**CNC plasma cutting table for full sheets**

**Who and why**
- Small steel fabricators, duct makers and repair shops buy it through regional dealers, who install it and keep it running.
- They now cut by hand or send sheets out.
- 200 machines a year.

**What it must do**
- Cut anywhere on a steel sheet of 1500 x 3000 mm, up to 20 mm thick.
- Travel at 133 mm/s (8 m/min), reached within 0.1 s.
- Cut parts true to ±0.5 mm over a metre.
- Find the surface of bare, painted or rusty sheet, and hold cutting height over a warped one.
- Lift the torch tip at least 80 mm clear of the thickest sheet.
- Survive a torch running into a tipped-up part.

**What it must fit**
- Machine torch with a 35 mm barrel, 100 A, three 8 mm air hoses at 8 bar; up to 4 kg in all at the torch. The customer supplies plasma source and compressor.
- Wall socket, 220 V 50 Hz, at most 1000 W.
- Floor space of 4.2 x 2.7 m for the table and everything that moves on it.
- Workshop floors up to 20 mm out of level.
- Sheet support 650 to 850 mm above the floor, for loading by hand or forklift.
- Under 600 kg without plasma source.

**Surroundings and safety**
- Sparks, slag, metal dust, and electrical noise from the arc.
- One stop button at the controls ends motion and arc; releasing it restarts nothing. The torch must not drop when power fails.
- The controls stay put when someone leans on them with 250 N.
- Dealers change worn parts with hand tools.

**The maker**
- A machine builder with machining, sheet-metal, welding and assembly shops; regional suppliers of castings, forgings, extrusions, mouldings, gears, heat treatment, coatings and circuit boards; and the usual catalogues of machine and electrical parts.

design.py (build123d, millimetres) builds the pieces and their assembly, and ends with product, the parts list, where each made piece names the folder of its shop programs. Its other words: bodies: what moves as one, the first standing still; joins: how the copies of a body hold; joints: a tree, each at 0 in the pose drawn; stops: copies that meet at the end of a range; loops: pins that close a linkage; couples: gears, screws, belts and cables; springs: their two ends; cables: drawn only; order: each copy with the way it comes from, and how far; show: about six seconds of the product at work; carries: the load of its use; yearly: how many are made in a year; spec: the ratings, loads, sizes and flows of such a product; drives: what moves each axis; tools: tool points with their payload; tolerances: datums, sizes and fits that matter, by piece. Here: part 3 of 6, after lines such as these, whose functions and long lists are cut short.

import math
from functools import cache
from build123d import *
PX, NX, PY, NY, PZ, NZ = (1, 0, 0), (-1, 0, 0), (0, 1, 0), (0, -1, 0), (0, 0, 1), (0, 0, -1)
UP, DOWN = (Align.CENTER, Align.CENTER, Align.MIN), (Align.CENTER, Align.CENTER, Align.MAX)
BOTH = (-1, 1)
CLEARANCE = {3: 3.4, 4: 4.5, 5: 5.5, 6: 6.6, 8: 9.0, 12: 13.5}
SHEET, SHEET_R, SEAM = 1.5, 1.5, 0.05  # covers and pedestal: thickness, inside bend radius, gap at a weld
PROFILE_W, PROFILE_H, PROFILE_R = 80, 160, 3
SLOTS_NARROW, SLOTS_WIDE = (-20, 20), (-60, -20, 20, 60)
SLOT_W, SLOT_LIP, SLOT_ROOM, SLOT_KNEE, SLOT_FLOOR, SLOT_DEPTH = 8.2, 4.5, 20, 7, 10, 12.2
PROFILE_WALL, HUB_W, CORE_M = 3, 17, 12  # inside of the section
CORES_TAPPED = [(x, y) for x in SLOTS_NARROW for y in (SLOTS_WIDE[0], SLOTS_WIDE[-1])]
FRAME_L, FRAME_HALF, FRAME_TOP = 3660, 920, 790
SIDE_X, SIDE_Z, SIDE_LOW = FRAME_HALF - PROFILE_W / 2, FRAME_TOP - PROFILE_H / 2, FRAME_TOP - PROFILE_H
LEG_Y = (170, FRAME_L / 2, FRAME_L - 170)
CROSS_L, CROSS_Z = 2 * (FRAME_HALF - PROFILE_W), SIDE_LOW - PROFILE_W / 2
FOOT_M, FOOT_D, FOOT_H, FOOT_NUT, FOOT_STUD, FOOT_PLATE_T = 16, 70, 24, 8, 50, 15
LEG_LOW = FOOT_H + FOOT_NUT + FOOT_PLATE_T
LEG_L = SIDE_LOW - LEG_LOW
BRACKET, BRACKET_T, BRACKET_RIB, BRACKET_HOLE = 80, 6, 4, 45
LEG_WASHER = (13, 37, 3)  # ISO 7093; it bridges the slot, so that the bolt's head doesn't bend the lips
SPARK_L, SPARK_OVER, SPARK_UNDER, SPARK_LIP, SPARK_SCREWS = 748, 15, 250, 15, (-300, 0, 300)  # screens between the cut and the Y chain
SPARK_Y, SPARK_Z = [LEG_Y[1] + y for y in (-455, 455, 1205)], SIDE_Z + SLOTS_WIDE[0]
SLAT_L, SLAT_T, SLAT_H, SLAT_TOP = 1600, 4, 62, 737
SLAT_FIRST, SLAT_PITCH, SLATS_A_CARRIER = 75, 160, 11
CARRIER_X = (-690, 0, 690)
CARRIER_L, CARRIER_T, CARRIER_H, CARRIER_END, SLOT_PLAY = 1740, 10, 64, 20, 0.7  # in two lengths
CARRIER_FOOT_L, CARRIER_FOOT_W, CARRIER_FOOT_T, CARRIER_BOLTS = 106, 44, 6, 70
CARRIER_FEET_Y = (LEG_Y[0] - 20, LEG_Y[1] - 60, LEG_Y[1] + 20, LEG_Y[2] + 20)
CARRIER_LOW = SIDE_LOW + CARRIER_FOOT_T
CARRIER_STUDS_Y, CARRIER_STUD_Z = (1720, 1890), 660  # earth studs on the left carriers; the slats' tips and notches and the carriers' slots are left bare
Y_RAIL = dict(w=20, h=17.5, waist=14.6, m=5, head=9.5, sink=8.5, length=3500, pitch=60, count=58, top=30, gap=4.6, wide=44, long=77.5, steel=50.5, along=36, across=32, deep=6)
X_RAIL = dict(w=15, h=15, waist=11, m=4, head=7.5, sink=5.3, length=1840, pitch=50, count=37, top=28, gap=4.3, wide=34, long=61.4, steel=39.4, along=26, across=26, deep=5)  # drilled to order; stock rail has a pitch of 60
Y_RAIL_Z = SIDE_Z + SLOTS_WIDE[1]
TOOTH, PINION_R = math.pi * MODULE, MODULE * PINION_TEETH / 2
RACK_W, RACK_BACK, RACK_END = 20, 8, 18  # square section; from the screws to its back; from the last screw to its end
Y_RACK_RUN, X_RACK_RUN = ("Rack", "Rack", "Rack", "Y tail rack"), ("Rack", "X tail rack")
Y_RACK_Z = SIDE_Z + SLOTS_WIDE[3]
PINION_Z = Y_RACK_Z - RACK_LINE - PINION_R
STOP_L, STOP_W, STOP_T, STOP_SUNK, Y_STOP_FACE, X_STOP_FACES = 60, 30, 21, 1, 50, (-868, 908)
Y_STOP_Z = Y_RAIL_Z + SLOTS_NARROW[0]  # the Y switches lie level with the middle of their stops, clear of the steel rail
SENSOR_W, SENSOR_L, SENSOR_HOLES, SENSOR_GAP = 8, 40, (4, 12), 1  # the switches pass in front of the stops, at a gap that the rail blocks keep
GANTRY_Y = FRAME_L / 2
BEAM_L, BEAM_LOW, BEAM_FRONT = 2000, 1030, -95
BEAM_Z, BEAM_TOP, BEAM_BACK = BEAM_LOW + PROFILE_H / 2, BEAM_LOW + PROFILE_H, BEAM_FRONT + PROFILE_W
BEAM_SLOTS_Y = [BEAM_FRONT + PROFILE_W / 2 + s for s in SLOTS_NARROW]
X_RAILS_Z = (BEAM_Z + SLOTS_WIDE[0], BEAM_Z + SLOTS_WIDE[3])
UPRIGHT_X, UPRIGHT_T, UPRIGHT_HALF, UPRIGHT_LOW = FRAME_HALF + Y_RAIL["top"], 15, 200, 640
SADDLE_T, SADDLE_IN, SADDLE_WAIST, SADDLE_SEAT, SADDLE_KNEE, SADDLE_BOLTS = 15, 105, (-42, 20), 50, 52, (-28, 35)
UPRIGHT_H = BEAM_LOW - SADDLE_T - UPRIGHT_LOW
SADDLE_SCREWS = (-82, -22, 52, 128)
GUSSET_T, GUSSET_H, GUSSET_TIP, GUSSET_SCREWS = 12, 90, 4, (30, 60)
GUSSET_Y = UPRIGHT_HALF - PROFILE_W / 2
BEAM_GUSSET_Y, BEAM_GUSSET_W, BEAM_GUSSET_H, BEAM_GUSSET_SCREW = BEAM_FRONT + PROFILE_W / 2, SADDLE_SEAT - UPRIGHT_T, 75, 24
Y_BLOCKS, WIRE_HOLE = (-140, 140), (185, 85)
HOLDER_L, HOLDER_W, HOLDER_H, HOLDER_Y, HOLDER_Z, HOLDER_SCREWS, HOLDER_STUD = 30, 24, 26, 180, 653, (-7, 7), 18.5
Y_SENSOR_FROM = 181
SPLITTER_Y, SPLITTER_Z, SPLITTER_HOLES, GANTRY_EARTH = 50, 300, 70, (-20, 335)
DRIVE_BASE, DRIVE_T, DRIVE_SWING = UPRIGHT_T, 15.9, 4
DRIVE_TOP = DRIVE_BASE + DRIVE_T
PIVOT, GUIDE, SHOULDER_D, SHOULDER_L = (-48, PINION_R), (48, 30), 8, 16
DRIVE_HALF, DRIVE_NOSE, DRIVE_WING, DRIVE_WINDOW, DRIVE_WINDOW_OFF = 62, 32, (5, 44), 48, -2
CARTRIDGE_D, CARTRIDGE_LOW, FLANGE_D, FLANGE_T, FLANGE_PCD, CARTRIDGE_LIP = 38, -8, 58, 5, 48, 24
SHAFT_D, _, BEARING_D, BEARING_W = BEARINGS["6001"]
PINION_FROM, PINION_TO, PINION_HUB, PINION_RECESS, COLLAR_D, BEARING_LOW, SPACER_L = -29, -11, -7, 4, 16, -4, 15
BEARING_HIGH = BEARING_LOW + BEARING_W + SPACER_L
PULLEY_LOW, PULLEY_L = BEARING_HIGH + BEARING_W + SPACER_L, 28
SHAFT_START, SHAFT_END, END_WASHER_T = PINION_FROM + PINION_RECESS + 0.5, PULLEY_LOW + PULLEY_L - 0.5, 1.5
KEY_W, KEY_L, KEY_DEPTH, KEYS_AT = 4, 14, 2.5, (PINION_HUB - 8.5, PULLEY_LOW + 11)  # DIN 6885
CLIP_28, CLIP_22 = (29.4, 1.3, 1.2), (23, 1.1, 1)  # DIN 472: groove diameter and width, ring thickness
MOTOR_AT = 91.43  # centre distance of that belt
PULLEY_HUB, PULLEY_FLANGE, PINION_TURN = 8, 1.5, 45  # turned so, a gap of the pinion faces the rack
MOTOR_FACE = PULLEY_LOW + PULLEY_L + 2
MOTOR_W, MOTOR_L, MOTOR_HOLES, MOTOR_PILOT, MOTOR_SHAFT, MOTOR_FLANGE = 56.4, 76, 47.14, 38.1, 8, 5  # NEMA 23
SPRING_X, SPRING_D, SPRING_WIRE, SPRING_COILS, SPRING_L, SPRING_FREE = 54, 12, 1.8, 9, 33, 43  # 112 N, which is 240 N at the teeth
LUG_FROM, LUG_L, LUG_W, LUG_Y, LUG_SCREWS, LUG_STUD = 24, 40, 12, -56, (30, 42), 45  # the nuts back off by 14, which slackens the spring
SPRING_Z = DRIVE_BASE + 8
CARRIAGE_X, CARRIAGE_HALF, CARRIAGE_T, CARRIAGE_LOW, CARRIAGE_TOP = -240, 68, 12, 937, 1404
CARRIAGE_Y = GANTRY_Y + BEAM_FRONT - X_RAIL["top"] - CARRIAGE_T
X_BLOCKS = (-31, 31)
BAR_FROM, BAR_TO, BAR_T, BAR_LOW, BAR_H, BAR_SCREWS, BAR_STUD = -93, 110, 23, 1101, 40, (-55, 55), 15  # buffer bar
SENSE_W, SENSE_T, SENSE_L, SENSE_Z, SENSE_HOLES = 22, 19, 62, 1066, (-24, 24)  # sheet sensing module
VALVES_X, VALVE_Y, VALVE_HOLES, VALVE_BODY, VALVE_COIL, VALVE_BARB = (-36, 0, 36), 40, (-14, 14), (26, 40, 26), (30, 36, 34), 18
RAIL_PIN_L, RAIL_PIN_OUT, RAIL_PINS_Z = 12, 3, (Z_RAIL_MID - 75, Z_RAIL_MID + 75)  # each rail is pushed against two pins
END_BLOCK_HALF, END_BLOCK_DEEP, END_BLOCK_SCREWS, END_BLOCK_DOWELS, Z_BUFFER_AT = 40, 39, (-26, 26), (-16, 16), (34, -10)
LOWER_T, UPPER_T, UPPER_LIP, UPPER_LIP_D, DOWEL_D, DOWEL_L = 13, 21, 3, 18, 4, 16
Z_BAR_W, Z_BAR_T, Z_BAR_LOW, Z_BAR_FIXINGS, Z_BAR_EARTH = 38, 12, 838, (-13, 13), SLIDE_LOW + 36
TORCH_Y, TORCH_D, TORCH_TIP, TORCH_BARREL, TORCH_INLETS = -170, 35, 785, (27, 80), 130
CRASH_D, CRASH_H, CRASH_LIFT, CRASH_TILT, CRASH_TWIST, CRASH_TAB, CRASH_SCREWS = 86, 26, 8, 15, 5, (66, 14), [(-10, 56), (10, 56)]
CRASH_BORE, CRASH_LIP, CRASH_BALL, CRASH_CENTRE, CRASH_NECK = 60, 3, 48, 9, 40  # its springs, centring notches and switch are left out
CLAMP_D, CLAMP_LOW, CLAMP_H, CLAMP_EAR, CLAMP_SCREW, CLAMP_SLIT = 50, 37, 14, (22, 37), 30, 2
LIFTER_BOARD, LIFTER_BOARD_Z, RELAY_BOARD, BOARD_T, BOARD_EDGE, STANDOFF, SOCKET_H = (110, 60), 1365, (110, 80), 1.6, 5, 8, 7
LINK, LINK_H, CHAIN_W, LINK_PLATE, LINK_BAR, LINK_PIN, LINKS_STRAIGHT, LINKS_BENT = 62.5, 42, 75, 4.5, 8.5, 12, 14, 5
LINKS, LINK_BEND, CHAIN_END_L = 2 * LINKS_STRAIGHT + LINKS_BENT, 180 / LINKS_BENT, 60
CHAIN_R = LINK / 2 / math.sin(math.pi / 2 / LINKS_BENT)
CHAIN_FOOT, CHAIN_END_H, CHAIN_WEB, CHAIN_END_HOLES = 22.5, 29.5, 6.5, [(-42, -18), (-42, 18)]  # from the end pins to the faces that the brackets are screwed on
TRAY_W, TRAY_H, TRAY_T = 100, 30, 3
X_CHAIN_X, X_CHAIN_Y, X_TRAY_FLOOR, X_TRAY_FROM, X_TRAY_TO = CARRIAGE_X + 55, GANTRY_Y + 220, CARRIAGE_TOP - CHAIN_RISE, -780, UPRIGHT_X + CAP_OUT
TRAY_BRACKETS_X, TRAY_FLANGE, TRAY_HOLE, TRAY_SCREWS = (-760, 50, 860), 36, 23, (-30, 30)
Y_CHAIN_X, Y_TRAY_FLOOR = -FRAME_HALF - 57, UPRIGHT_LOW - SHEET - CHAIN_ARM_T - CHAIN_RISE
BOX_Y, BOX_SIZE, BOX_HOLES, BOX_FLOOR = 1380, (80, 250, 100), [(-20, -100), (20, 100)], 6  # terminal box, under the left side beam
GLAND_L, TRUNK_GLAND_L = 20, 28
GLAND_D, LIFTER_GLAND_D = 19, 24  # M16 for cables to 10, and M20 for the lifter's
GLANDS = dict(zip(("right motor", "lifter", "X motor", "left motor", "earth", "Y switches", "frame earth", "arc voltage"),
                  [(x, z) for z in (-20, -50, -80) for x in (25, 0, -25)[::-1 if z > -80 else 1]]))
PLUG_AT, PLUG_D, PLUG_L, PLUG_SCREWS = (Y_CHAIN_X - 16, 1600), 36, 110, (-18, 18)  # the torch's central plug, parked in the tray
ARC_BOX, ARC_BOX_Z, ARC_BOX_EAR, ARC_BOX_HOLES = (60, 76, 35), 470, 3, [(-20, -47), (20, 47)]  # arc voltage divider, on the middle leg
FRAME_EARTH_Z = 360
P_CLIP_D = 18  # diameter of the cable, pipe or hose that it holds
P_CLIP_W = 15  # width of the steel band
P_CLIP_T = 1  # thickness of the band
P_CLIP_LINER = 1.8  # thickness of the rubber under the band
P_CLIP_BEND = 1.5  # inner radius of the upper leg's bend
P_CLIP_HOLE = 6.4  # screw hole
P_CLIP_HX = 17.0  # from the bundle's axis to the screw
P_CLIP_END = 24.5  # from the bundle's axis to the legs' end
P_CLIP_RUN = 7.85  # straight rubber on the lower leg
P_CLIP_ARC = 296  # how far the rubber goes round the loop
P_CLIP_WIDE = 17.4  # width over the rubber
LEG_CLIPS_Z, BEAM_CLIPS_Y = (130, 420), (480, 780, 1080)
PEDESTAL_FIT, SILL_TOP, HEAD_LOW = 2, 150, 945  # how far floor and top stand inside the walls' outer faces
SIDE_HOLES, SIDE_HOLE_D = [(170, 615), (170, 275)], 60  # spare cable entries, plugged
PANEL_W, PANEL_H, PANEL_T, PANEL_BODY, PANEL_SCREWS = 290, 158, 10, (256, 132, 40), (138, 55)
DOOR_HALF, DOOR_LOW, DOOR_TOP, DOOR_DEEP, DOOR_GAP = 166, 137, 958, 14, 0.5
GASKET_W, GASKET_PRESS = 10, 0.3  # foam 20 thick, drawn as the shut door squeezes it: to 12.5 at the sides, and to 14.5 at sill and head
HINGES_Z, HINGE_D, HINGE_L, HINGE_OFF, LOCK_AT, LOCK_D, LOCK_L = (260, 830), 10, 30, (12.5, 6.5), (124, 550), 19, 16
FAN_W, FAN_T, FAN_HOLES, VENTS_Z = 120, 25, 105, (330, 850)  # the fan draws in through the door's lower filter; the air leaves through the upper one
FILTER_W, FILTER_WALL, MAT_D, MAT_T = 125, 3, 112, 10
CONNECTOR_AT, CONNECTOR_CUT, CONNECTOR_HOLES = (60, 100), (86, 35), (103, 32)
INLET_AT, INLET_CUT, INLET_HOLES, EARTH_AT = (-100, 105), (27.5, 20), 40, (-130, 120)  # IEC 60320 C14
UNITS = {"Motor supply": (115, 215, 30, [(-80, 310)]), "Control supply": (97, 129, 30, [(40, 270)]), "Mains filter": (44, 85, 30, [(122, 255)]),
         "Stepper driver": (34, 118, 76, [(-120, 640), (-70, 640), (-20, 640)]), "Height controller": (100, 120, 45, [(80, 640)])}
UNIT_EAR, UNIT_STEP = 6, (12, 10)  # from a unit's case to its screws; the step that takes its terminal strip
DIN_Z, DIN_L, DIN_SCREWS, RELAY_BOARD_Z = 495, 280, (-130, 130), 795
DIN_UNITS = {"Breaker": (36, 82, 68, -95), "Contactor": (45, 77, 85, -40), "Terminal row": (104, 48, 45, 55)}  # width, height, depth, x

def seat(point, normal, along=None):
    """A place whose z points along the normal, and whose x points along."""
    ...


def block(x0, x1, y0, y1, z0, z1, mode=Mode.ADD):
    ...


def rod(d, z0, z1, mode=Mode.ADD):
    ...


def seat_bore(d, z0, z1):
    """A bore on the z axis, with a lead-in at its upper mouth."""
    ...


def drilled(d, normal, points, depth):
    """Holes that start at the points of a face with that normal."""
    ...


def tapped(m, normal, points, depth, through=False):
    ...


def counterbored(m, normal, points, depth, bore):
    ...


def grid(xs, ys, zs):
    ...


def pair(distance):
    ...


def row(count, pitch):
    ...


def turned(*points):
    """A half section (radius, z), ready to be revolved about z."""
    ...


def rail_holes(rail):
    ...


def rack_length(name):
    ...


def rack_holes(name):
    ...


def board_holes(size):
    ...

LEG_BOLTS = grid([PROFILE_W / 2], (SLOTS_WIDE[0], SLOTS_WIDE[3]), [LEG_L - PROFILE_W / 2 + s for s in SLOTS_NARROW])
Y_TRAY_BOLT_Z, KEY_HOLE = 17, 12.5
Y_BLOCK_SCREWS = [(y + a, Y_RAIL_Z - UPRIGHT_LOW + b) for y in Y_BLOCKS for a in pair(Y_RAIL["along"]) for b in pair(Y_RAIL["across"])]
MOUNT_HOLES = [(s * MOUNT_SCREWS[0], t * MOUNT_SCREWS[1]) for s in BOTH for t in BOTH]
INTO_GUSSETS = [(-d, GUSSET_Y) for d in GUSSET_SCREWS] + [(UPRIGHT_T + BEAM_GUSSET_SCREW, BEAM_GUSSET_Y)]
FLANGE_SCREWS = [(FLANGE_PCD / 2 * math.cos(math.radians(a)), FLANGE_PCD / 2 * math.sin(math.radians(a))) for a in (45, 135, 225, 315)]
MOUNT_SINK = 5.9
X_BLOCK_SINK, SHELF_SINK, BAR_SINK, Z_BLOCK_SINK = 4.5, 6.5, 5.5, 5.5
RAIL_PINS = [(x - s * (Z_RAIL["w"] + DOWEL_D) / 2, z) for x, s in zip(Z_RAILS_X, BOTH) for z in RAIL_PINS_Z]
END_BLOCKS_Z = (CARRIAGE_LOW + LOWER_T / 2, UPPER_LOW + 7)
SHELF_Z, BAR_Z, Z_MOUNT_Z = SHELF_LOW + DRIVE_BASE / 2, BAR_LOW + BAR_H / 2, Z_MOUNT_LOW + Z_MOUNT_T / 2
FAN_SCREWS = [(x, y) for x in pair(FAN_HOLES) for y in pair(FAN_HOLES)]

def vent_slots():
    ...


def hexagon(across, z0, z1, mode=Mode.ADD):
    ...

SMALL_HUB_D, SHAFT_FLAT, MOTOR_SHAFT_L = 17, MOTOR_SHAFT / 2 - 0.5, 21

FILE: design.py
@cache
def make_p_clip_band():
    r, b = P_CLIP_D / 2 + P_CLIP_LINER + P_CLIP_T / 2, P_CLIP_BEND + P_CLIP_T / 2  # to the middle of the band: the loop, the upper leg's bend
    zl, zu = r + P_CLIP_T / 2, 1.5 * P_CLIP_T + 0.2
    fall = math.asin((zl - zu - b) / (r + b))
    xb = (r + b) * math.cos(fall)
    deg = math.degrees(fall)
    with BuildPart() as band:
        with BuildLine(Plane.XZ) as path:
            Line((P_CLIP_END, P_CLIP_T / 2), (0, P_CLIP_T / 2))
            CenterArc((0, zl), r, -90, -270 - deg)
            CenterArc((xb, zu + b), b, 180 - deg, 90 + deg)
            Line((xb, zu), (P_CLIP_END, zu))
        with BuildSketch(Plane(origin=(P_CLIP_END, 0, P_CLIP_T / 2), x_dir=(0, 1, 0), z_dir=(-1, 0, 0))):
            Rectangle(P_CLIP_W, P_CLIP_T)
        sweep(path=path.line)
        with Locations((P_CLIP_HX, 0)):
            Cylinder(P_CLIP_HOLE / 2, 10, mode=Mode.SUBTRACT)
        fillet(band.edges().filter_by(Axis.Z).group_by(Axis.X)[-1], 0.4 * P_CLIP_W)  # the legs' rounded ends
    return band.part


@cache
def make_p_clip_liner():
    r = P_CLIP_D / 2 + P_CLIP_LINER  # the band's inside
    zl = r + P_CLIP_T
    with BuildPart() as liner:
        with BuildSketch(Plane.YZ) as channel:  # a channel that grips the band's edges
            with Locations((0, (P_CLIP_T + P_CLIP_LINER - 0.8) / 2)):
                Rectangle(P_CLIP_WIDE, P_CLIP_T + P_CLIP_LINER + 0.8)
            with Locations((0, P_CLIP_T / 2)):
                Rectangle(P_CLIP_W + 0.1, P_CLIP_T + 0.1, mode=Mode.SUBTRACT)
            with Locations((0, -0.5)):
                Rectangle(P_CLIP_W - 4, 1.2, mode=Mode.SUBTRACT)
        extrude(amount=P_CLIP_RUN)
        revolve(channel.sketch, axis=Axis((0, 0, zl), (0, 1, 0)), revolution_arc=P_CLIP_ARC)
        split(bisect_by=Plane.XY)  # the screw presses the lips flat on the face below
    return liner.part


# ---------------------------------------------------------------- bought: torch, valves and boxes

TORCH_HEAD, JET_D = TORCH_BARREL[1] + 14, 1.7
TORCH_PORTS = [(11 * math.cos(math.radians(a)), 11 * math.sin(math.radians(a))) for a in (190, 270, 350)]
TORCH_LEAD, LEAD_D, SHIELD_TAB = (0, 9), 12, (16.5, 19)
TORCH_JETS = [(0.77 * x, 0.77 * y) if k != 1 else (0, 0) for k, (x, y) in enumerate(TORCH_PORTS)]  # shield air, plasma air, cooling air


def disc(d):
    with BuildSketch() as outline:
        Circle(d / 2)
    return outline.sketch


@cache
def make_torch_body():
    """z = 0 at the shield's tip."""
    low, high = TORCH_BARREL
    with BuildPart() as body:
        rod(TORCH_D, low, TORCH_HEAD)
        chamfer(body.edges().filter_by(GeomType.CIRCLE), 0.8)
        with Locations(TORCH_LEAD):
            rod(LEAD_D + 1, TORCH_HEAD - 1, TORCH_HEAD + 14)
        for port, jet in zip(TORCH_PORTS, TORCH_JETS):
            loft([Pos(*port, TORCH_HEAD) * disc(4), Pos(*jet, low) * disc(4)], mode=Mode.SUBTRACT)
    return body.part


@cache
def make_torch_nozzle():
    """The electrode inside it is left out."""
    top, jet = TORCH_BARREL[0], JET_D / 2
    with BuildPart() as nozzle:
        revolve(turned((jet, 4), (2, 4), (6.5, 14), (6.5, top), (2, top), (2, 9), (jet, 7)), Axis.Z)
    return nozzle.part


@cache
def make_torch_shield():
    """Insulated from the nozzle. Shield and cooling air run between the two and leave round the jet; the tab takes the sensing wire."""
    top, (reach, high) = TORCH_BARREL[0], SHIELD_TAB
    with BuildPart() as shield:
        revolve(turned((2, 0), (4, 0), (12, 14), (12, top), (10.5, top), (10.5, 14.4), (3.1, 1.5), (2, 1.5)), Axis.Z)
        block(11, reach, *pair(4.8), high - 0.4, high + 0.4)
    return shield.part


@cache
def make_torch_mount_housing():
    r, bore, (reach, thick) = CRASH_D / 2, CRASH_BORE / 2, CRASH_TAB
    with BuildPart() as housing:
        revolve(turned((bore - CRASH_LIP, 0), (r - 1, 0), (r, 1), (r, CRASH_H - 2), (r - 2, CRASH_H), (bore - CRASH_LIP, CRASH_H)), Axis.Z)
        block(*pair(Z_BAR_W), bore, reach, CRASH_H - thick, CRASH_H)
        rod(CRASH_BORE, CRASH_LIP, CRASH_H - CRASH_LIP, Mode.SUBTRACT)
        drilled(CLEARANCE[6], PZ, [(x, y, CRASH_H) for x, y in CRASH_SCREWS], thick)
    return housing.part


@cache
def make_torch_mount_seat():
    with BuildPart() as ring:
        rod(CRASH_BORE - 0.1, CRASH_LIP, CRASH_H - CRASH_LIP - CRASH_LIFT)
        with Locations((0, 0, CRASH_CENTRE)):
            Sphere(CRASH_BALL / 2, mode=Mode.SUBTRACT)
    return ring.part


CLAMP_Z = CLAMP_LOW + CLAMP_H / 2


@cache
def make_torch_mount_collar():
    """A ball with a split clamp, for a machine torch with the usual barrel of 35."""
    (ear_w, ear_l), top = CLAMP_EAR, CLAMP_LOW + CLAMP_H
    with BuildPart() as collar:
        with Locations((0, 0, CRASH_CENTRE)):
            Sphere(CRASH_BALL / 2 - 0.05)
        rod(CRASH_BALL, CRASH_LIP, top, Mode.INTERSECT)
        rod(CRASH_NECK, CRASH_CENTRE, top)
        rod(CLAMP_D, CLAMP_LOW, top)
        block(*pair(ear_w), -ear_l, 0, CLAMP_LOW, top)
        seat_bore(TORCH_D, 0, top)
        block(*pair(CLAMP_SLIT), -ear_l, 0, CRASH_H, top, Mode.SUBTRACT)
        drilled(CLEARANCE[5], PX, [(ear_w / 2, -CLAMP_SCREW, CLAMP_Z)], ear_w / 2)
        tapped(5, PX, [(0, -CLAMP_SCREW, CLAMP_Z)], ear_w / 2, through=True)
    return collar.part


@cache
def make_torch_inlet():
    with BuildPart() as inlet:
        rod(7, 0, TORCH_INLETS - TORCH_HEAD)
        hexagon(10, 0, 6)
        hexagon(12, TORCH_INLETS - TORCH_HEAD - 12, TORCH_INLETS - TORCH_HEAD)  # the hose's union nut
        rod(4, 0, TORCH_INLETS - TORCH_HEAD, Mode.SUBTRACT)
    return inlet.part


@cache
def make_valve_body():
    wide, long, high = VALVE_BODY
    with BuildPart() as body:
        Box(wide, long, high, align=UP)
        for s in BOTH:
            with Locations(seat((0, s * long / 2, high / 2 + 2), (0, s, 0))):
                rod(15, 0, 6)
                rod(10, 0, VALVE_BARB)
                hexagon(12, 8, VALVE_BARB)  # the hose's union nut
                rod(4, -long / 2, VALVE_BARB, Mode.SUBTRACT)
        drilled(4, NZ, grid([0], VALVE_HOLES, [0]), 9)
        drilled(10, PZ, [(0, 0, high)], 8)
    return body.part


@cache
def make_valve_coil():
    with BuildPart() as coil:
        with BuildSketch():
            RectangleRounded(*VALVE_COIL[:2], 6)
            Circle(5, mode=Mode.SUBTRACT)
        extrude(amount=VALVE_COIL[2])
    return coil.part


@cache
def make_valve_cap():
    with BuildPart() as cap:
        with BuildSketch():
            RectangleRounded(*VALVE_COIL[:2], 6)
        extrude(amount=3)
        hexagon(14, 3, 9)
        rod(8, 9, 13)
        rod(10, -VALVE_COIL[2] - 6, 0)  # the armature's tube
    return cap.part


@cache
def make_sensing_module():
    with BuildPart() as module:
        Box(SENSE_W, SENSE_L, SENSE_T, align=UP)
        fillet(module.edges().filter_by(Axis.Z), 2)
        drilled(CLEARANCE[4], PZ, grid([0], SENSE_HOLES, [SENSE_T]), SENSE_T)
    return module.part


SPLITTER_T = 18


@cache
def make_switch_splitter():
    with BuildPart() as splitter:
        Box(SPLITTER_HOLES + 12, 30, SPLITTER_T, align=UP)
        drilled(CLEARANCE[4], PZ, grid(pair(SPLITTER_HOLES), [0], [SPLITTER_T]), SPLITTER_T)
    return splitter.part


@cache
def make_terminal_box():
    """Hangs under z = 0. It takes control wiring only: the trunk comes in at the front, and the machine's cables leave at the back."""
    _, long, high = BOX_SIZE
    with BuildPart() as box:
        Box(*BOX_SIZE, align=DOWN)
        fillet(box.edges().filter_by(Axis.Z), 4)
        for line, (x, z) in GLANDS.items():
            with Locations(seat((x, long / 2, z), PY)):
                rod(LIFTER_GLAND_D if line == "lifter" else GLAND_D, 0, GLAND_L)
        with Locations(seat((0, -long / 2, -high / 2), NY)):
            rod(36, 0, TRUNK_GLAND_L)
        drilled(CLEARANCE[6], NZ, [(x, y, -high) for x, y in BOX_HOLES], high)
        drilled(14, NZ, [(x, y, -high) for x, y in BOX_HOLES], high - BOX_FLOOR)
    return box.part


@cache
def make_torch_plug():
    """Drawn in one with the holder that it is parked in."""
    with BuildPart() as plug:
        block(*pair(30), *pair(50), 0, CHAIN_FOOT)
        with Locations(seat((0, 0, CHAIN_FOOT), PY)):
            rod(PLUG_D, *pair(PLUG_L))
            rod(PLUG_D + 6, -PLUG_L / 2, 20 - PLUG_L / 2)  # its union nut
        drilled(5, NZ, grid([0], PLUG_SCREWS, [0]), 8)
    return plug.part


@cache
def make_arc_voltage_divider():
    wide, long, _ = ARC_BOX
    with BuildPart() as divider:
        Box(*ARC_BOX, align=UP)
        Box(wide, long + 34, ARC_BOX_EAR, align=UP)
        drilled(CLEARANCE[6], PZ, [(x, y, ARC_BOX_EAR) for x, y in ARC_BOX_HOLES], ARC_BOX_EAR)
    return divider.part


# ---------------------------------------------------------------- bought: pedestal

SCREEN, SCREEN_AT, KEYPAD_AT, KEY_PITCH = (156, 92), (-52, 14), 88, 17
PANEL_HOLES = grid(pair(2 * PANEL_SCREWS[0]), pair(2 * PANEL_SCREWS[1]), [0])


@cache
def make_controller():
    with BuildPart() as panel:
        with BuildSketch():
            RectangleRounded(PANEL_W, PANEL_H, 4)
        extrude(amount=PANEL_T)
        chamfer(panel.edges().group_by(Axis.Z)[-1], 1.5)
        Box(*PANEL_BODY, align=DOWN)
        with Locations((*SCREEN_AT, PANEL_T)):
            Box(*SCREEN, 2, align=DOWN, mode=Mode.SUBTRACT)
        with Locations((SCREEN_AT[0] - SCREEN[0] / 2 + 8, SCREEN_AT[1] + SCREEN[1] / 2 + 9, PANEL_T)):  # USB A
            Box(13, 6, 8, align=DOWN, mode=Mode.SUBTRACT)
        drilled(4, NZ, PANEL_HOLES, 7.5)
    return panel.part


@cache
def make_controller_screen():
    with BuildPart() as screen:
        Box(*SCREEN, 1, align=UP)
    return screen.part


def key_field(across, down):
    with BuildPart() as keys:
        Box(across * KEY_PITCH - 4, down * KEY_PITCH - 4, 0.3, align=UP)
        with GridLocations(KEY_PITCH, KEY_PITCH, across, down):
            Box(KEY_PITCH - 5, KEY_PITCH - 5, 2, align=UP)
    return keys.part


@cache
def make_controller_keypad():
    return key_field(4, 6)


@cache
def make_controller_soft_keys():
    return key_field(8, 1)


def operator(collar):
    """The body of a 22 mm panel switch with its contacts; the panel's face lies on z = 0."""
    rod(29, 0, collar)
    rod(22, -14, 0)
    rod(21, -46, -14)


@cache
def make_key_switch():
    with BuildPart() as switch:
        operator(10)
        rod(18, 10, 15)
        block(-1.2, 1.2, -4, 4, 5, 15, Mode.SUBTRACT)
    return switch.part


@cache
def make_start_button():
    with BuildPart() as button:
        operator(9)
        rod(23, 9, 11)
    return button.part


@cache
def make_stop_button():
    with BuildPart() as button:
        operator(9)
        revolve(turned((0, 9), (10, 9), (10, 18), (20, 20), (20, 27), (17, 31), (9, 33), (0, 33)), Axis.Z)
    return button.part


@cache
def make_hole_plug():
    r = SIDE_HOLE_D / 2
    with BuildPart() as plug:
        revolve(turned((0, 0), (r - 1.4, 0), (r - 1.4, -7), (r - 0.6, -7), (r + 0.4, -SHEET - 0.6), (r + 0.4, -SHEET), (r - 0.1, -SHEET), (r - 0.1, 0), (r + 2, 0), (r + 1, 1), (0, 1)), Axis.Z)
    return plug.part


@cache
def make_unit(name):
    """A supply, filter or driver: its case, with an ear at each end."""
    wide, high, deep, _ = UNITS[name]
    with BuildPart() as unit:
        Box(wide, high, deep, align=UP)
        Box(wide, high + 4 * UNIT_EAR, SHEET, align=UP)
        block(*pair(wide - 6), -high / 2, UNIT_STEP[0] - high / 2, deep - UNIT_STEP[1], deep, Mode.SUBTRACT)
        drilled(CLEARANCE[4], PZ, grid([0], pair(high + 2 * UNIT_EAR), [SHEET]), SHEET)
    return unit.part


@cache
def make_terminal_strip(name):
    wide, high, deep, _ = UNITS[name]
    with BuildPart() as strip:
        block(*pair(wide - 6), -high / 2, UNIT_STEP[0] - high / 2, deep - UNIT_STEP[1], deep)
        drilled(5, PZ, grid(row((wide - 6) // 9, 9), [(UNIT_STEP[0] - high) / 2], [deep]), 2)
    return strip.part


TOOTHED_T, LUG_T, EARTH_LUG_L, STUD_FLANGE, STUD_L = 0.7, 0.8, 20, 3, 12


@cache
def make_earth_stud():
    with BuildPart() as stud:
        rod(14, 0, STUD_FLANGE)
        rod(6, 0, STUD_FLANGE + STUD_L)
    return stud.part


@cache
def make_earth_lug():
    """A ring terminal for M6; its barrel points along x."""
    with BuildPart() as lug:
        rod(11, 0, LUG_T)
        block(0, EARTH_LUG_L, -2.5, 2.5, 0, LUG_T)
        with Locations(seat((EARTH_LUG_L, 0, 2.5), PX)):
            rod(4.8, -8, 0)
        rod(6.4, 0, LUG_T, Mode.SUBTRACT)
    return lug.part


DIN_W, DIN_H = 35, 7.5  # top-hat rail, IEC 60715


@cache
def make_din_rail():
    half = [(13.5, 0), (13.5, DIN_H - 1), (DIN_W / 2, DIN_H - 1), (DIN_W / 2, DIN_H), (12.5, DIN_H), (12.5, 1)]
    with BuildPart() as rail:
        with BuildSketch(Plane.YZ):
            Polygon(*half, *[(-y, z) for y, z in half[::-1]], align=None)
        extrude(amount=DIN_L / 2, both=True)
        drilled(CLEARANCE[4], PZ, grid(DIN_SCREWS, [0], [1]), 1)
    return rail.part


@cache
def make_din_unit(name):
    wide, high, deep, _ = DIN_UNITS[name]
    with BuildPart() as unit:
        block(*pair(wide), *pair(high), 3, 0.7 * deep)
        block(*pair(wide), *pair(0.55 * high), 3, deep)
        block(*pair(wide), *pair(DIN_W), DIN_H - 1, DIN_H, Mode.SUBTRACT)
        block(*pair(wide), *pair(DIN_W - 3), 3, DIN_H, Mode.SUBTRACT)
    return unit.part


@cache
def make_fan():
    with BuildPart() as fan:
        with BuildSketch():
            RectangleRounded(FAN_W, FAN_W, 6)
            Circle(FAN_W / 2 - 2, mode=Mode.SUBTRACT)
            Circle(22)
        extrude(amount=FAN_T)
        with PolarLocations(FAN_W / 4, 4, 45):  # struts
            Box(FAN_W / 2, 4, 3, align=UP)
        with Locations((0, 0, FAN_T / 2 + 1)):
            with PolarLocations(38, 7):
                Box(34, 24, 1.5, rotation=(35, 0, 0))
        drilled(CLEARANCE[4], PZ, grid(pair(FAN_HOLES), pair(FAN_HOLES), [FAN_T]), FAN_T)
    return fan.part


@cache
def make_filter_grille():
    """Its cover snaps off for a new mat; base and cover are drawn in one."""
    high = MAT_T + FILTER_WALL
    with BuildPart() as grille:
        with BuildSketch():
            RectangleRounded(FILTER_W, FILTER_W, 8)
        extrude(amount=high)
        rod(MAT_D, 0, MAT_T, Mode.SUBTRACT)
        extrude(vent_slots(), high, dir=PZ, mode=Mode.SUBTRACT)
        counterbored(4, PZ, [(x, y, high) for x, y in FAN_SCREWS], high, MAT_T)
    return grille.part


@cache
def make_filter_mat():
    with BuildPart() as mat:
        rod(MAT_D, 0, MAT_T)
    return mat.part


@cache
def make_door_gasket():
    """Lies round the door's pan, inside its bends."""
    half, low, top = DOOR_HALF - SHEET - SHEET_R, DOOR_LOW + SHEET + SHEET_R, DOOR_TOP - SHEET - SHEET_R
    inner, deep = half - GASKET_W, DOOR_DEEP - SHEET + GASKET_PRESS
    with BuildPart() as gasket:
        block(-half, half, -deep, 0, low, top)
        block(-inner, inner, -deep - PEDESTAL_FIT, 0, low, top)
        block(-inner, inner, -deep - PEDESTAL_FIT, 0, low + GASKET_W, top - GASKET_W, Mode.SUBTRACT)
    return gasket.part

CONNECTOR_FLANGE, CONNECTOR_OUT = 4, 62


@cache
def make_trunk_connector():
    """The socket with its plug and hood."""
    with BuildPart() as connector:
        Box(CONNECTOR_HOLES[0] + 12, CONNECTOR_HOLES[1] + 12, CONNECTOR_FLANGE, align=UP)
        Box(CONNECTOR_CUT[0] + 6, CONNECTOR_CUT[1] + 8, CONNECTOR_OUT, align=UP)
        fillet(connector.edges().filter_by(Axis.Z), 4)
        Box(CONNECTOR_CUT[0] - 1, CONNECTOR_CUT[1] - 1, 14, align=DOWN)
        drilled(CLEARANCE[4], PZ, grid(pair(CONNECTOR_HOLES[0]), pair(CONNECTOR_HOLES[1]), [CONNECTOR_FLANGE]), CONNECTOR_FLANGE)
    return connector.part


@cache
def make_mains_inlet():
    with BuildPart() as inlet:
        Box(INLET_HOLES + 10, INLET_CUT[1] + 3, 3, align=UP)
        Box(INLET_CUT[0] - 0.5, INLET_CUT[1] - 0.5, 20, align=DOWN)
        block(-12, 12, -8, 8, -14, 3, Mode.SUBTRACT)
        with Locations((-7, -2, -14), (7, -2, -14), (0, 2, -14)):
            Box(2, 4, 12, align=UP)
        drilled(CLEARANCE[3], PZ, grid(pair(INLET_HOLES), [0], [3]), 3)
    return inlet.part


@cache
def make_hinge_pin_half():
    with BuildPart() as half:
        rod(HINGE_D, -HINGE_L, 0)
        block(-3.5, 3.5, -HINGE_OFF[1], 0, -HINGE_L, 0)  # weld flat
        rod(6, 0, 14)
    return half.part


@cache
def make_hinge_socket_half():
    with BuildPart() as half:
        rod(HINGE_D, 0, HINGE_L)
        block(0, HINGE_OFF[0], -2, 2, 0, HINGE_L)  # weld flag
        rod(6.1, 0, 16, Mode.SUBTRACT)
    return half.part


@cache
def make_lock_barrel():
    with BuildPart() as barrel:
        rod(LOCK_D, -LOCK_L, 0)
        rod(23, 0, 2.5)
        rod(13.1, -LOCK_L, 2.5, Mode.SUBTRACT)
    return barrel.part


@cache
def make_lock_cam():
    with BuildPart() as cam:
        rod(13, -LOCK_L - 0.2, 2.5)
        with BuildSketch(Plane.XY.offset(-LOCK_L - 0.2)):
            with Locations((13.5, 0)):
                SlotOverall(43, 16)
        extrude(amount=-2)
        block(-1.2, 1.2, -4, 4, -12, 2.5, Mode.SUBTRACT)
    return cam.part


# ---------------------------------------------------------------- where each copy lies, in the order of assembly

PLACES, BODIES, JOINS, JOINTS, STOPS, COUPLES, SPRINGS, LOOPS, SCREWS = {}, {}, [], [], [], [], [], [], {}


class Bench:
    """Copies that are put together in one frame. It notes each one's place, the body that it moves with, and its way in."""

    def __init__(self, frame=Location(), body="frame", steps=None):
        self.frame, self.body, self.steps = frame, body, [] if steps is None else steps

    def point(self, p):
        return [round(v, 4) for v in (self.frame * Pos(*p)).position]

    def way(self, direction):
        return [round(v, 6) + 0.0 for v in (self.frame * Pos(*direction)).position - self.frame.position]

    def at(self, frame, body=None):
        """The same bench, seen in a frame that lies in this one."""
        return Bench(self.frame * frame, body or self.body, self.steps)

    def aside(self, body=None):
        """A bench of its own for a group."""
        return Bench(self.frame, body or self.body)

    def lay(self, piece, places, body=None):
        before = PLACES.setdefault(piece, [])
        copies = [f"{piece}-{len(before) + k + 1}" for k in range(len(places))]
        before += [self.frame * place for place in places]
        BODIES.setdefault(body or self.body, []).extend(copies)
        return copies

    def step(self, copies, way, travel):
        self.steps.append({"put": copies, "from": self.way(way), "travel": travel})
        return copies

    def round_corner(self, *moves):
        """The last step comes by several straight moves; these lie farther out."""
        last = self.steps[-1]
        last["path"] = [[v * last["travel"] for v in last.pop("from")], *[self.way(move) for move in moves]]
        del last["travel"]

    def put(self, piece, places, way, travel, body=None):
        return self.step(self.lay(piece, places, body), way, travel)

    def one(self, piece, place, way, travel, body=None):
        return self.put(piece, [place], way, travel, body)[0]

    def take(self, group, name, way, travel):
        self.steps.append({"group": name, "steps": group.steps})
        self.step([f"@{name}"], way, travel)

    def screw(self, kind, m, length, normal, points, body=None, name=None):
        name = name or f"{kind} screw M{m}x{length}" + (", thread lock" if kind in ("Button", "Set") else "")
        SCREWS[name] = (kind, m, length)
        return self.put(name, [seat(p, normal) for p in points], normal, length + 2, body)

    def slot_nuts(self, m, normal, points, way, travel):
        """Slid in from the profile's end; the points lie on its face."""
        return self.put(f"Slot nut M{m}", [seat(p, normal, way) * Pos(Z=-SLOT_LIP) for p in points], way, travel)


def join(how, first, *others):
    JOINS.extend([first, other, how] for other in others)


def hinge(name, bench, on, at, axis, **more):
    JOINTS.append({"name": name, "type": "hinge", "on": on, "moves": name, "at": bench.point(at), "axis": bench.way(axis), **more})


def rail_with_blocks(bench, name, rail, blocks, body, way):
    """A rail on its seat, which is the bench's frame; the blocks are run on from its end."""
    bench.put(f"{name} rail", [Location()], PZ, 40)
    bench.screw("Cap", rail["m"], 20, PZ, grid(rail_holes(rail), [0], [rail["h"] - rail["sink"]]))
    bench.put(f"{name} block", [Pos(X=x) for x in blocks], way, rail["length"], body)


def rack_run(bench, names, way):
    """Butted lengths from the origin of the bench's frame, on a slot of the profile."""
    starts = [sum(rack_length(n) for n in names[:k]) for k in range(len(names))]
    holes = [start + x for start, n in zip(starts, names) for x in rack_holes(n)]
    bench.slot_nuts(5, PZ, grid(holes, [0], [0]), way, FRAME_L + 20)
    lengths = [bench.one(n, Pos(X=start), PZ, 40) for start, n in zip(starts, names)]
    bench.screw("Countersunk", 5, 30, PZ, grid(holes, [0], [RACK_W]))
    return lengths


def end_stop(bench, way):
    bench.slot_nuts(6, PZ, grid([0], SLOTS_NARROW, [0]), way, 140)
    stop = bench.one("End stop", Location(), PZ, 40)
    bench.screw("Countersunk", 6, 30, PZ, grid([0], SLOTS_NARROW, [STOP_T - STOP_SUNK]))
    return stop


def limit_switch(bench, point, normal, pointing):
    on = bench.at(seat(point, normal, pointing))
    on.one("Limit switch", Location(), PZ, 15)
    on.screw("Cap", 3, 16, PZ, grid(SENSOR_HOLES, [0], [SENSOR_W]))


def bearing(bench, size, z, way, shaft):
    inner, outer = bench.lay(f"Bearing {size} inner ring", [Pos(Z=z)], shaft) + bench.lay(f"Bearing {size} outer ring", [Pos(Z=z)])
    bench.step([inner, outer], way, 45)
    return inner, outer


def drive_unit(bench, name, slide, sense, mate):
    """Motor, belt and pinion on their swinging plate; the bench's frame is the drive's."""
    swing, pinion, rotor = f"{name} swing", f"{name} pinion", f"{name} motor"
    spindle = bench.aside(swing)
    cartridge = spindle.one("Bearing cartridge", Location(), PZ, 50)
    upper = bearing(spindle, "6001", BEARING_HIGH, NZ, pinion)
    spindle.one("Bearing spacer", Pos(Z=BEARING_LOW + BEARING_W), NZ, 35, pinion)
    lower = bearing(spindle, "6001", BEARING_LOW, NZ, pinion)
    join("snap", cartridge, spindle.one("Circlip 28", Pos(Z=BEARING_LOW - CLIP_28[2]), NZ, 10))
    shaft = spindle.one("Pinion shaft", Rot(Z=PINION_TURN), NZ, 85, pinion)
    keyed = spindle.at(Rot(Z=PINION_TURN), pinion)
    keyed.one("Parallel key", seat((SHAFT_D / 2 - KEY_DEPTH, 0, KEYS_AT[0]), PX, PZ), PX, 10)
    wheel = keyed.one("Pinion", Location(), NZ, 25)
    keyed.one("End washer", Pos(Z=PINION_FROM + PINION_RECESS - END_WASHER_T), NZ, 10)
    keyed.screw("Button", 4, 10, NZ, [(0, 0, PINION_FROM + PINION_RECESS - END_WASHER_T)])
    join("press", cartridge, upper[1], lower[1])
    join("press", shaft, upper[0], lower[0])

    unit = bench.aside(swing)
    plate = unit.one("Drive plate", Pos(Z=DRIVE_BASE), PZ, 20)
    unit.take(spindle, f"{name} spindle", PZ, 65)
    unit.screw("Cap", 4, 16, PZ, [(x, y, DRIVE_TOP + FLANGE_T) for x, y in FLANGE_SCREWS])
    unit.screw("Cap", 4, 8, NY, [(SPRING_X, DRIVE_WING[0], SPRING_Z)])  # its head centres the spring
    keyed = unit.at(Rot(Z=PINION_TURN), pinion)
    keyed.one("Bearing spacer", Pos(Z=BEARING_HIGH + BEARING_W), PZ, 45)
    keyed.one("Parallel key", seat((SHAFT_D / 2 - KEY_DEPTH, 0, KEYS_AT[1]), PX, PZ), PX, 10)
    large = keyed.one("Large pulley", Pos(Z=PULLEY_LOW), PZ, 30)
    keyed.one("End washer", Pos(Z=PULLEY_LOW + PULLEY_L), PZ, 10)
    keyed.screw("Button", 4, 10, PZ, [(0, 0, PULLEY_LOW + PULLEY_L + END_WASHER_T)])
    unit.one("Motor mount", Pos(0, MOTOR_AT, DRIVE_TOP), PZ, 45)
    unit.screw("Cap", 5, 20, NZ, [(x, MOTOR_AT + y, DRIVE_BASE + MOUNT_SINK) for x, y in MOUNT_HOLES])

    motor = unit.at(Pos(Y=MOTOR_AT)).aside()
    case, spindle_end = motor.step(motor.lay("Stepper motor", [Pos(Z=MOTOR_FACE)]) + motor.lay("Stepper shaft", [Pos(Z=MOTOR_FACE)], rotor), PZ, 100)
    small = motor.one("Motor pulley", Pos(Z=PULLEY_LOW), NZ, 25, rotor)
    motor.screw("Set", 4, 5, PX, [(SHAFT_FLAT + 5, 0, PULLEY_LOW + PULLEY_L - PULLEY_HUB / 2)], rotor)
    unit.take(motor, f"{name} motor with pulley", PZ, 35)
    belt = unit.lay("Timing belt", [Pos(Z=PULLEY_LOW + (PULLEY_L - PULLEY_HUB) / 2)])
    unit.steps.append({"put": belt, "in_place": "wound"})  # the endless belt is looped over both pulleys while the motor is still loose
    unit.screw("Cap", 4, 10, PZ, grid(pair(MOTOR_HOLES), [MOTOR_AT + y for y in pair(MOTOR_HOLES)], [MOTOR_FACE + MOTOR_FLANGE]))

    bench.take(unit, f"{name} drive", PZ, 50)
    guide = bench.put("Shoulder screw, thread lock", [Pos(x, y, DRIVE_BASE) for x, y in (PIVOT, GUIDE)], PZ, 30)[1]
    along, rest = bench.at(seat((SPRING_X, 0, SPRING_Z), PY)), DRIVE_WING[0] - SPRING_L
    spring = along.one("Drive spring", Pos(Z=rest), NZ, 8)
    lug = bench.aside()
    lug.one("Spring lug", Pos(0, LUG_Y, DRIVE_BASE), PZ, 20)
    lug.screw("Set", 6, LUG_STUD, NY, [(SPRING_X, LUG_Y - LUG_W / 2, SPRING_Z)])
    for k in (2, 1):  # they set the spring, and lock each other
        lug.one("Lock nut M6", seat((SPRING_X, rest - 1.6 - 3 * k, SPRING_Z), PY), PY, 20)
    lug.one("Washer M6", seat((SPRING_X, rest - 1.6, SPRING_Z), PY), PY, 15)
    bench.take(lug, f"{name} spring lug", NY, 15)
    bench.screw("Cap", 5, 30, PZ, grid(LUG_SCREWS, [LUG_Y], [2 * SPRING_Z - DRIVE_BASE]))

    hinge(swing, bench, bench.body, (*PIVOT, DRIVE_BASE), PZ, range=[-DRIVE_SWING, 0])
    hinge(pinion, bench, swing, (0, 0, BEARING_LOW), PZ)
    hinge(rotor, bench, swing, (0, MOTOR_AT, MOTOR_FACE), PZ)
    STOPS.append({"joint": swing, "at": -DRIVE_SWING, "between": [plate, guide]})
    SPRINGS.append({"copy": spring, "from": [bench.body, along.point((0, 0, rest))], "to": [swing, along.point((0, 0, DRIVE_WING[0]))]})
    # The spring takes up the backlash that the teeth are drawn with
    COUPLES.append({"follows": pinion, "drive": slide, "ratio": sense * math.degrees(1 / PINION_R), "between": [wheel, mate], "unit": True})
    COUPLES.append({"follows": rotor, "drive": pinion, "between": [small, large], "belt": belt[0]})
    return [case, spindle_end]


def chain_bends(rolled=0):
    """The angle at each pin of a drag chain that has rolled on by so many links."""
    before = LINKS_STRAIGHT + rolled
    return [0] * before + [LINK_BEND / 2] + [LINK_BEND] * (LINKS_BENT - 1) + [LINK_BEND / 2] + [0] * (LINKS - LINKS_BENT - before)


def link_places():
    places, place = [], Location()
    for bend in chain_bends()[:LINKS]:
        places.append(place * Rot(Y=-bend))
        place = places[-1] * Pos(X=LINK)
    return places


def drag_chain(bench, name, moving):
    """The bench's origin is the fixed pin, and its x the way that the lower run goes."""
    copies, on = bench.lay("Fixed chain end", [Location()]), bench.body
    for k, (place, bend) in enumerate(zip(link_places(), chain_bends())):
        link = f"{name} link {k + 1}"
        copies += bench.lay("Outer link" if k % 2 else "Inner link", [place], link)
        hinge(link, bench, on, place.position, NY, range=[-1 - bend, LINK_BEND - bend], limp=True)  # one degree of play backward; the links' own stops are not drawn
        on = link
    LOOPS.append({"between": [on, moving], "at": bench.point((0, 0, 2 * CHAIN_R)), "axis": bench.way(NY)})
    bench.step(copies + bench.lay("Moving chain end", [Pos(Z=2 * CHAIN_R)], moving), PX, 1900)
    bench.screw("Button", 5, 12, NZ, [(x, y, 2 * CHAIN_R + CHAIN_END_H - CHAIN_WEB) for x, y in CHAIN_END_HOLES], moving)
    bench.screw("Button", 5, 20, PZ, [(x, y, LINK_BAR - CHAIN_FOOT) for x, y in CHAIN_END_HOLES])
    bench.round_corner((0, 0, 40), (0, 200, 0))
    bench.put("Stop nut M5", [seat((x, y, -CHAIN_FOOT - TRAY_T), NZ) for x, y in CHAIN_END_HOLES], NZ, 12)


EARTH_REACH = 200  # a hand brings them in over the pedestal's sill


def earth_point(bench, z, count, reach):
    """A toothed washer and lugs round a screw on the bench's z axis. Gives the lugs' places."""
    bench.one("Toothed lock washer", Pos(Z=z), PZ, reach)
    places = [Location((0, 0, z + TOOTHED_T + k * LUG_T), 90 - 70 * k) for k in range(count)]
    for place in places:
        bench.one("Earth lug", place, PZ, reach)
    return [bench.at(place) for place in places]


def earth_screw(bench, count):
    lugs = earth_point(bench, 0, count, 60)
    bench.screw("Cap", 6, 12, PZ, [(0, 0, TOOTHED_T + count * LUG_T)], name="Earth screw")
    return lugs


def earth_stud(bench, count, reach=EARTH_REACH):
    lugs = earth_point(bench, STUD_FLANGE, count, reach)
    bench.one("Nut M6", Pos(Z=STUD_FLANGE + TOOTHED_T + count * LUG_T), PZ, reach)
    return lugs


def mount_board(bench, name, size):
    bench.put("Standoff", [Pos(x, y) for x, y in board_holes(size)], PZ, 10)
    bench.one(name, Pos(Z=STANDOFF), PZ, 20)
    bench.screw("Cap", 3, 6, PZ, [(x, y, STANDOFF + BOARD_T) for x, y in board_holes(size)])


table, CLIP_X = Bench(), -SIDE_X + SLOTS_NARROW[0]

# Three trestles
for y in LEG_Y:
    trestle = table.aside()
    trestle.one("Cross member", seat((-CROSS_L / 2, y, CROSS_Z), PX, PZ), PZ, 100)
    trestle.slot_nuts(8, PZ, grid([x + b for x in CARRIER_X for b in pair(CARRIER_BOLTS)], [f for f in CARRIER_FEET_Y if abs(f - y) < PROFILE_H], [SIDE_LOW]), PX, CROSS_L)
    for s in BOTH:
        leg = trestle.at(Pos(s * SIDE_X, y, LEG_LOW))
        leg.one("Leg", Location(), (s, 0, 0), 100)
        if s < 0 and y > LEG_Y[0]:
            leg.slot_nuts(6, NX, grid([-PROFILE_W / 2], (SLOTS_WIDE[0], SLOTS_WIDE[3]), [Y_TRAY_FLOOR - TRAY_T + Y_TRAY_BOLT_Z - LEG_LOW]), PZ, LEG_L)
        leg.put("Leg sleeve", [seat((-s * x, b, z), (s, 0, 0)) for x, b, z in LEG_BOLTS], (s, 0, 0), PROFILE_W + 5)
        leg.put("Leg washer", [seat((s * x, b, z), (s, 0, 0)) for x, b, z in LEG_BOLTS], (s, 0, 0), 10)
        leg.screw("Cap", CORE_M, 110, (s, 0, 0), [(s * (x + LEG_WASHER[2]), b, z) for x, b, z in LEG_BOLTS])  # 45 N m, for the thread in the cross member's core
        leg.one("Foot plate", Pos(Z=-FOOT_PLATE_T), NZ, 20)
        leg.screw("Countersunk", CORE_M, 35, NZ, [(a, b, -FOOT_PLATE_T) for a, b in CORES_TAPPED])
        foot = leg.aside()
        foot.one("Levelling foot", Pos(Z=-LEG_LOW), NZ, 20)
        foot.one("Lock nut M16", Pos(Z=FOOT_H - LEG_LOW), PZ, FOOT_STUD + 5)
        leg.take(foot, f"foot {len(PLACES['Leg'])}", NZ, FOOT_STUD)
        if (s, y) == (-1, LEG_Y[0]):
            leg.slot_nuts(6, PY, grid([SLOTS_NARROW[0]], [PROFILE_H / 2], [z - LEG_LOW for z in LEG_CLIPS_Z]), PZ, LEG_L)
        if (s, y) == (-1, LEG_Y[1]):
            leg.slot_nuts(6, NY, [(SLOTS_NARROW[0], -PROFILE_H / 2, FRAME_EARTH_Z - LEG_LOW), *[(x, -PROFILE_H / 2, ARC_BOX_Z + z - LEG_LOW) for x, z in ARC_BOX_HOLES]], PZ, LEG_L)
        for e in BOTH:
            leg.slot_nuts(8, (0, e, 0), grid(SLOTS_NARROW, [e * PROFILE_H / 2], [LEG_L - BRACKET_HOLE]), PZ, 70)
    table.take(trestle, f"trestle {len(PLACES['Cross member'])}", PZ, 100)

# Side beams with rails, racks and stops
SPARK_SCREWS_Y = [y + d for y in SPARK_Y for d in SPARK_SCREWS]
Y_RACK_L, Y_RACKS, Y_STOPS = sum(rack_length(n) for n in Y_RACK_RUN), {}, {}
for s in BOTH:
    out = (s, 0, 0)
    beam = table.one("Side beam", seat((s * SIDE_X, 0, SIDE_Z), PY), PZ, 200)
    corners = [(y + e * PROFILE_H / 2, e) for y in LEG_Y for e in BOTH]
    under = grid([s * SIDE_X + x for x in SLOTS_NARROW], [y + e * BRACKET_HOLE for y, e in corners], [SIDE_LOW])
    table.slot_nuts(8, NZ, [p for p in under if p[1] > BEAM_CLIPS_Y[-1]], NY, FRAME_L)
    if s < 0:
        table.slot_nuts(6, NZ, [*grid([CLIP_X], BEAM_CLIPS_Y, [SIDE_LOW]), *[(x - SIDE_X, BOX_Y + y, SIDE_LOW) for x, y in BOX_HOLES]], NY, FRAME_L)
        table.slot_nuts(6, PX, grid([-CROSS_L / 2], SPARK_SCREWS_Y, [SPARK_Z]), NY, FRAME_L)
    table.slot_nuts(8, NZ, [p for p in under if p[1] < BEAM_CLIPS_Y[0]], NY, FRAME_L)
    for y, e in corners:
        bracket = table.at(Location((s * SIDE_X, y, SIDE_LOW), 90 - 90 * e))
        bracket.one("Corner bracket", Location(), NZ, 100)
        bracket.screw("Cap", 8, 16, NZ, grid(SLOTS_NARROW, [BRACKET_HOLE], [-BRACKET_T]))
        bracket.screw("Cap", 8, 16, PY, grid(SLOTS_NARROW, [BRACKET_T], [-BRACKET_HOLE]))
    Y_RACKS[s] = rack_run(table.at(seat((s * FRAME_HALF, GANTRY_Y + s * Y_RACK_L / 2, Y_RACK_Z), out, (0, -s, 0))), Y_RACK_RUN, PX)
    rail = table.at(seat((s * FRAME_HALF, GANTRY_Y, Y_RAIL_Z), out))
    rail.one("Y nut strip", Pos(Z=-SLOT_LIP), NX, FRAME_L)
    rail_with_blocks(rail, "Y", Y_RAIL, Y_BLOCKS, "gantry", NX)
    for e in BOTH:
        Y_STOPS[s, e] = end_stop(table.at(seat((s * FRAME_HALF, GANTRY_Y + e * (GANTRY_Y - Y_STOP_FACE + STOP_W / 2), Y_STOP_Z), out)), (e, 0, 0))
        join("press", beam, table.one("End cap", seat((s * SIDE_X, GANTRY_Y + e * FRAME_L / 2, SIDE_Z), (0, e, 0)), (0, e, 0), 20))

table.put("Spark screen", [Pos(-CROSS_L / 2, y, SPARK_Z) for y in SPARK_Y], PX, 30)
table.screw("Cap", 6, 12, PX, grid([SHEET - CROSS_L / 2], SPARK_SCREWS_Y, [SPARK_Z]))

# Bed
CARRIERS, BED_STUDS = {}, [seat((CARRIER_X[0] - CARRIER_T / 2, y, CARRIER_STUD_Z), NX, along) for y, along in zip(CARRIER_STUDS_Y, (PY, NZ))]
for x in CARRIER_X:
    for half in (0, 1):
        feet_y, weldment = CARRIER_FEET_Y[2 * half:2 * half + 2], table.aside()
        web = weldment.one("Slat carrier", seat((x - CARRIER_T / 2, SLAT_FIRST - CARRIER_END + half * SLATS_A_CARRIER * SLAT_PITCH, CARRIER_LOW), PX), PZ, 20)
        join("weld", web, *weldment.put("Carrier foot", [Pos(x, y, SIDE_LOW) for y in feet_y], NZ, 20))
        if x == CARRIER_X[0]:
            join("weld", weldment.one("Earth stud", BED_STUDS[half], NX, 20), web)
        table.take(weldment, f"carrier {len(PLACES['Slat carrier'])}", PZ, 200)
        table.screw("Cap", 8, 16, PZ, grid([x + b for b in pair(CARRIER_BOLTS)], feet_y, [CARRIER_LOW]))
        CARRIERS.setdefault(half, []).append(web)
BED_LUGS = earth_stud(table.at(BED_STUDS[0]), 2, 60) + earth_stud(table.at(BED_STUDS[1]), 1, 60)
SLATS = table.put("Slat", [seat((0, SLAT_FIRST + k * SLAT_PITCH + SLAT_T / 2, SLAT_TOP - SLAT_H), NY) for k in range(2 * SLATS_A_CARRIER)], PZ, 150)
for k, slat in enumerate(SLATS):
    join("rests", slat, *CARRIERS[k // SLATS_A_CARRIER])

# Uprights with their drives
gantry = table.at(Pos(Y=GANTRY_Y), "gantry")
MOTORS, Y_BUFFERS, SIDE = {}, {}, {-1: "left", 1: "right"}
for s in BOTH:
    out, inner, outer = (s, 0, 0), s * UPRIGHT_X, s * (UPRIGHT_X + UPRIGHT_T)
    side = gantry.aside()
    side.one("Upright", seat((min(inner, outer), 0, UPRIGHT_LOW), PX), out, 20)
    for e in BOTH:
        holder = side.at(seat((inner, e * HOLDER_Y, HOLDER_Z), (-s, 0, 0), (0, e, 0)))
        holder.one("Buffer holder", Location(), PZ, 30)
        holder.screw("Cap", 5, 25, NZ, grid(HOLDER_SCREWS, [0], [-UPRIGHT_T]))
        Y_BUFFERS[s, e] = holder.one("Buffer", seat((HOLDER_L / 2, 0, HOLDER_STUD), PX), PX, 15)
        limit_switch(side, (inner, e * Y_SENSOR_FROM, Y_STOP_Z), (-s, 0, 0), (0, e, 0))
    top = side.at(Pos(inner, 0, UPRIGHT_LOW + UPRIGHT_H))
    top.one("Gusset", seat((0, GUSSET_Y, 0), (0, -s, 0), (-s, 0, 0)), (-s, 0, 0), 20)
    top.screw("Cap", 6, 30, out, grid([s * UPRIGHT_T], [GUSSET_Y], [-d for d in GUSSET_SCREWS]))
    top.one("Beam gusset", seat((s * UPRIGHT_T, BEAM_GUSSET_Y, 0), (0, s, 0), out), out, 20)
    top.screw("Cap", 6, 50, out, grid([s * SADDLE_SEAT], [BEAM_GUSSET_Y], [-d for d in GUSSET_SCREWS]))
    top.one(f"{SIDE[s].capitalize()} saddle", Location(), PZ, 20)
    top.screw("Countersunk", 8, 30, PZ, grid([s * UPRIGHT_T / 2], SADDLE_SCREWS, [SADDLE_T]))
    top.screw("Countersunk", 6, 30, PZ, [(s * x, y, SADDLE_T) for x, y in INTO_GUSSETS])
    gantry.take(side, f"{SIDE[s]} upright", out, 150)
    gantry.screw("Cap", 5, 20, out, [(outer, y, UPRIGHT_LOW + z) for y, z in Y_BLOCK_SCREWS])
    MOTORS[s] = drive_unit(gantry.at(seat((inner, 0, PINION_Z), out, (0, s, 0))), SIDE[s], "Y", s, Y_RACKS[s][1])
gantry.one("Switch splitter", seat((-UPRIGHT_X - UPRIGHT_T, SPLITTER_Y, UPRIGHT_LOW + SPLITTER_Z), NX), NX, 30)
gantry.screw("Cap", 4, 30, NX, grid([-UPRIGHT_X - UPRIGHT_T - SPLITTER_T], [SPLITTER_Y + y for y in pair(SPLITTER_HOLES)], [UPRIGHT_LOW + SPLITTER_Z]))
GANTRY_LUGS = earth_screw(gantry.at(seat((-UPRIGHT_X - UPRIGHT_T, GANTRY_EARTH[0], UPRIGHT_LOW + GANTRY_EARTH[1]), NX)), 2)

# Gantry beam with rails, rack, stops and chain tray
bridge = gantry.aside()
bridge.one("Gantry beam", seat((-BEAM_L / 2, BEAM_FRONT + PROFILE_W / 2, BEAM_Z), PX), PZ, 200)
BEAM_BOLTS = [(s * (UPRIGHT_X + x), y) for s in BOTH for x in SADDLE_BOLTS for y in BEAM_SLOTS_Y]
bridge.slot_nuts(8, NZ, [(x, y, BEAM_LOW) for x, y in BEAM_BOLTS], PX, BEAM_L)
X_RACK_END = CARRIAGE_X + (round((sum(rack_length(n) for n in X_RACK_RUN) / 2 - CARRIAGE_X) / TOOTH - 0.5) + 0.5) * TOOTH  # a tooth faces the pinion
X_RACKS = rack_run(bridge.at(seat((X_RACK_END, BEAM_SLOTS_Y[1], BEAM_TOP), PZ, NX)), X_RACK_RUN[::-1], PX)
for z in X_RAILS_Z:
    rail = bridge.at(seat((0, BEAM_FRONT, z), NY))
    rail.one("X nut strip", Pos(Z=-SLOT_LIP), PX, BEAM_L)
    rail_with_blocks(rail, "X", X_RAIL, [CARRIAGE_X + x for x in X_BLOCKS], "carriage", NX)
X_STOPS = [end_stop(bridge.at(seat((x + e * STOP_W / 2, BEAM_FRONT, BEAM_Z), NY)), (e, 0, 0)) for x, e in zip(X_STOP_FACES, BOTH)]
TRAY_BOLTS_X = [x + TRAY_HOLE for x in TRAY_BRACKETS_X]
bridge.slot_nuts(6, PY, grid(TRAY_BOLTS_X, [BEAM_BACK], [BEAM_Z + z for z in SLOTS_NARROW]), PX, BEAM_L)
bridge.put("Tray bracket", [Pos(x, BEAM_BACK, BEAM_Z) for x in TRAY_BRACKETS_X], PY, 30)
bridge.screw("Cap", 6, 12, PY, grid(TRAY_BOLTS_X, [BEAM_BACK + TRAY_T], [BEAM_Z + z for z in SLOTS_NARROW]))
bridge.one("X chain tray", Pos(0, X_CHAIN_Y - GANTRY_Y, X_TRAY_FLOOR - TRAY_T), PZ, 60)
TRAY_FIXINGS = grid(TRAY_BOLTS_X, [X_CHAIN_Y - GANTRY_Y + y for y in TRAY_SCREWS], [X_TRAY_FLOOR])
bridge.screw("Countersunk", 4, 12, PZ, TRAY_FIXINGS)
bridge.put("Stop nut M4", [seat((x, y, z - 2 * TRAY_T), NZ) for x, y, z in TRAY_FIXINGS], NZ, 10)
gantry.take(bridge, "bridge", PZ, 200)
for s in BOTH:
    for x in SADDLE_BOLTS:
        gantry.screw("Cap", 8, 25, NZ, grid([s * (UPRIGHT_X + x)], BEAM_SLOTS_Y, [BEAM_LOW - SADDLE_T]))
        gantry.round_corner((math.copysign(250, s * x), 0, 0))

# Carriage with the X drive
carriage = table.at(Pos(CARRIAGE_X, CARRIAGE_Y), "carriage")
on_front = lambda points, y=0: [(x, y, z) for x, z in points]
base = carriage.aside()
carriage_plate = base.one("Carriage plate", Pos(Z=CARRIAGE_LOW), NY, 20)
DOWELS = base.put("Dowel", [seat((x, DOWEL_L / 2, z), NY) for z in END_BLOCKS_Z for x in END_BLOCK_DOWELS], NY, 12)
join("press", carriage_plate, *DOWELS, *base.put("Rail pin", [seat((x, RAIL_PIN_L - RAIL_PIN_OUT, z), NY) for x, z in RAIL_PINS], NY, 12))
base.one("Buffer bar", Pos(0, CARRIAGE_T, BAR_Z), PY, 30)
base.screw("Cap", 5, 20, NY, grid(BAR_SCREWS, [BAR_SINK], [BAR_Z]))
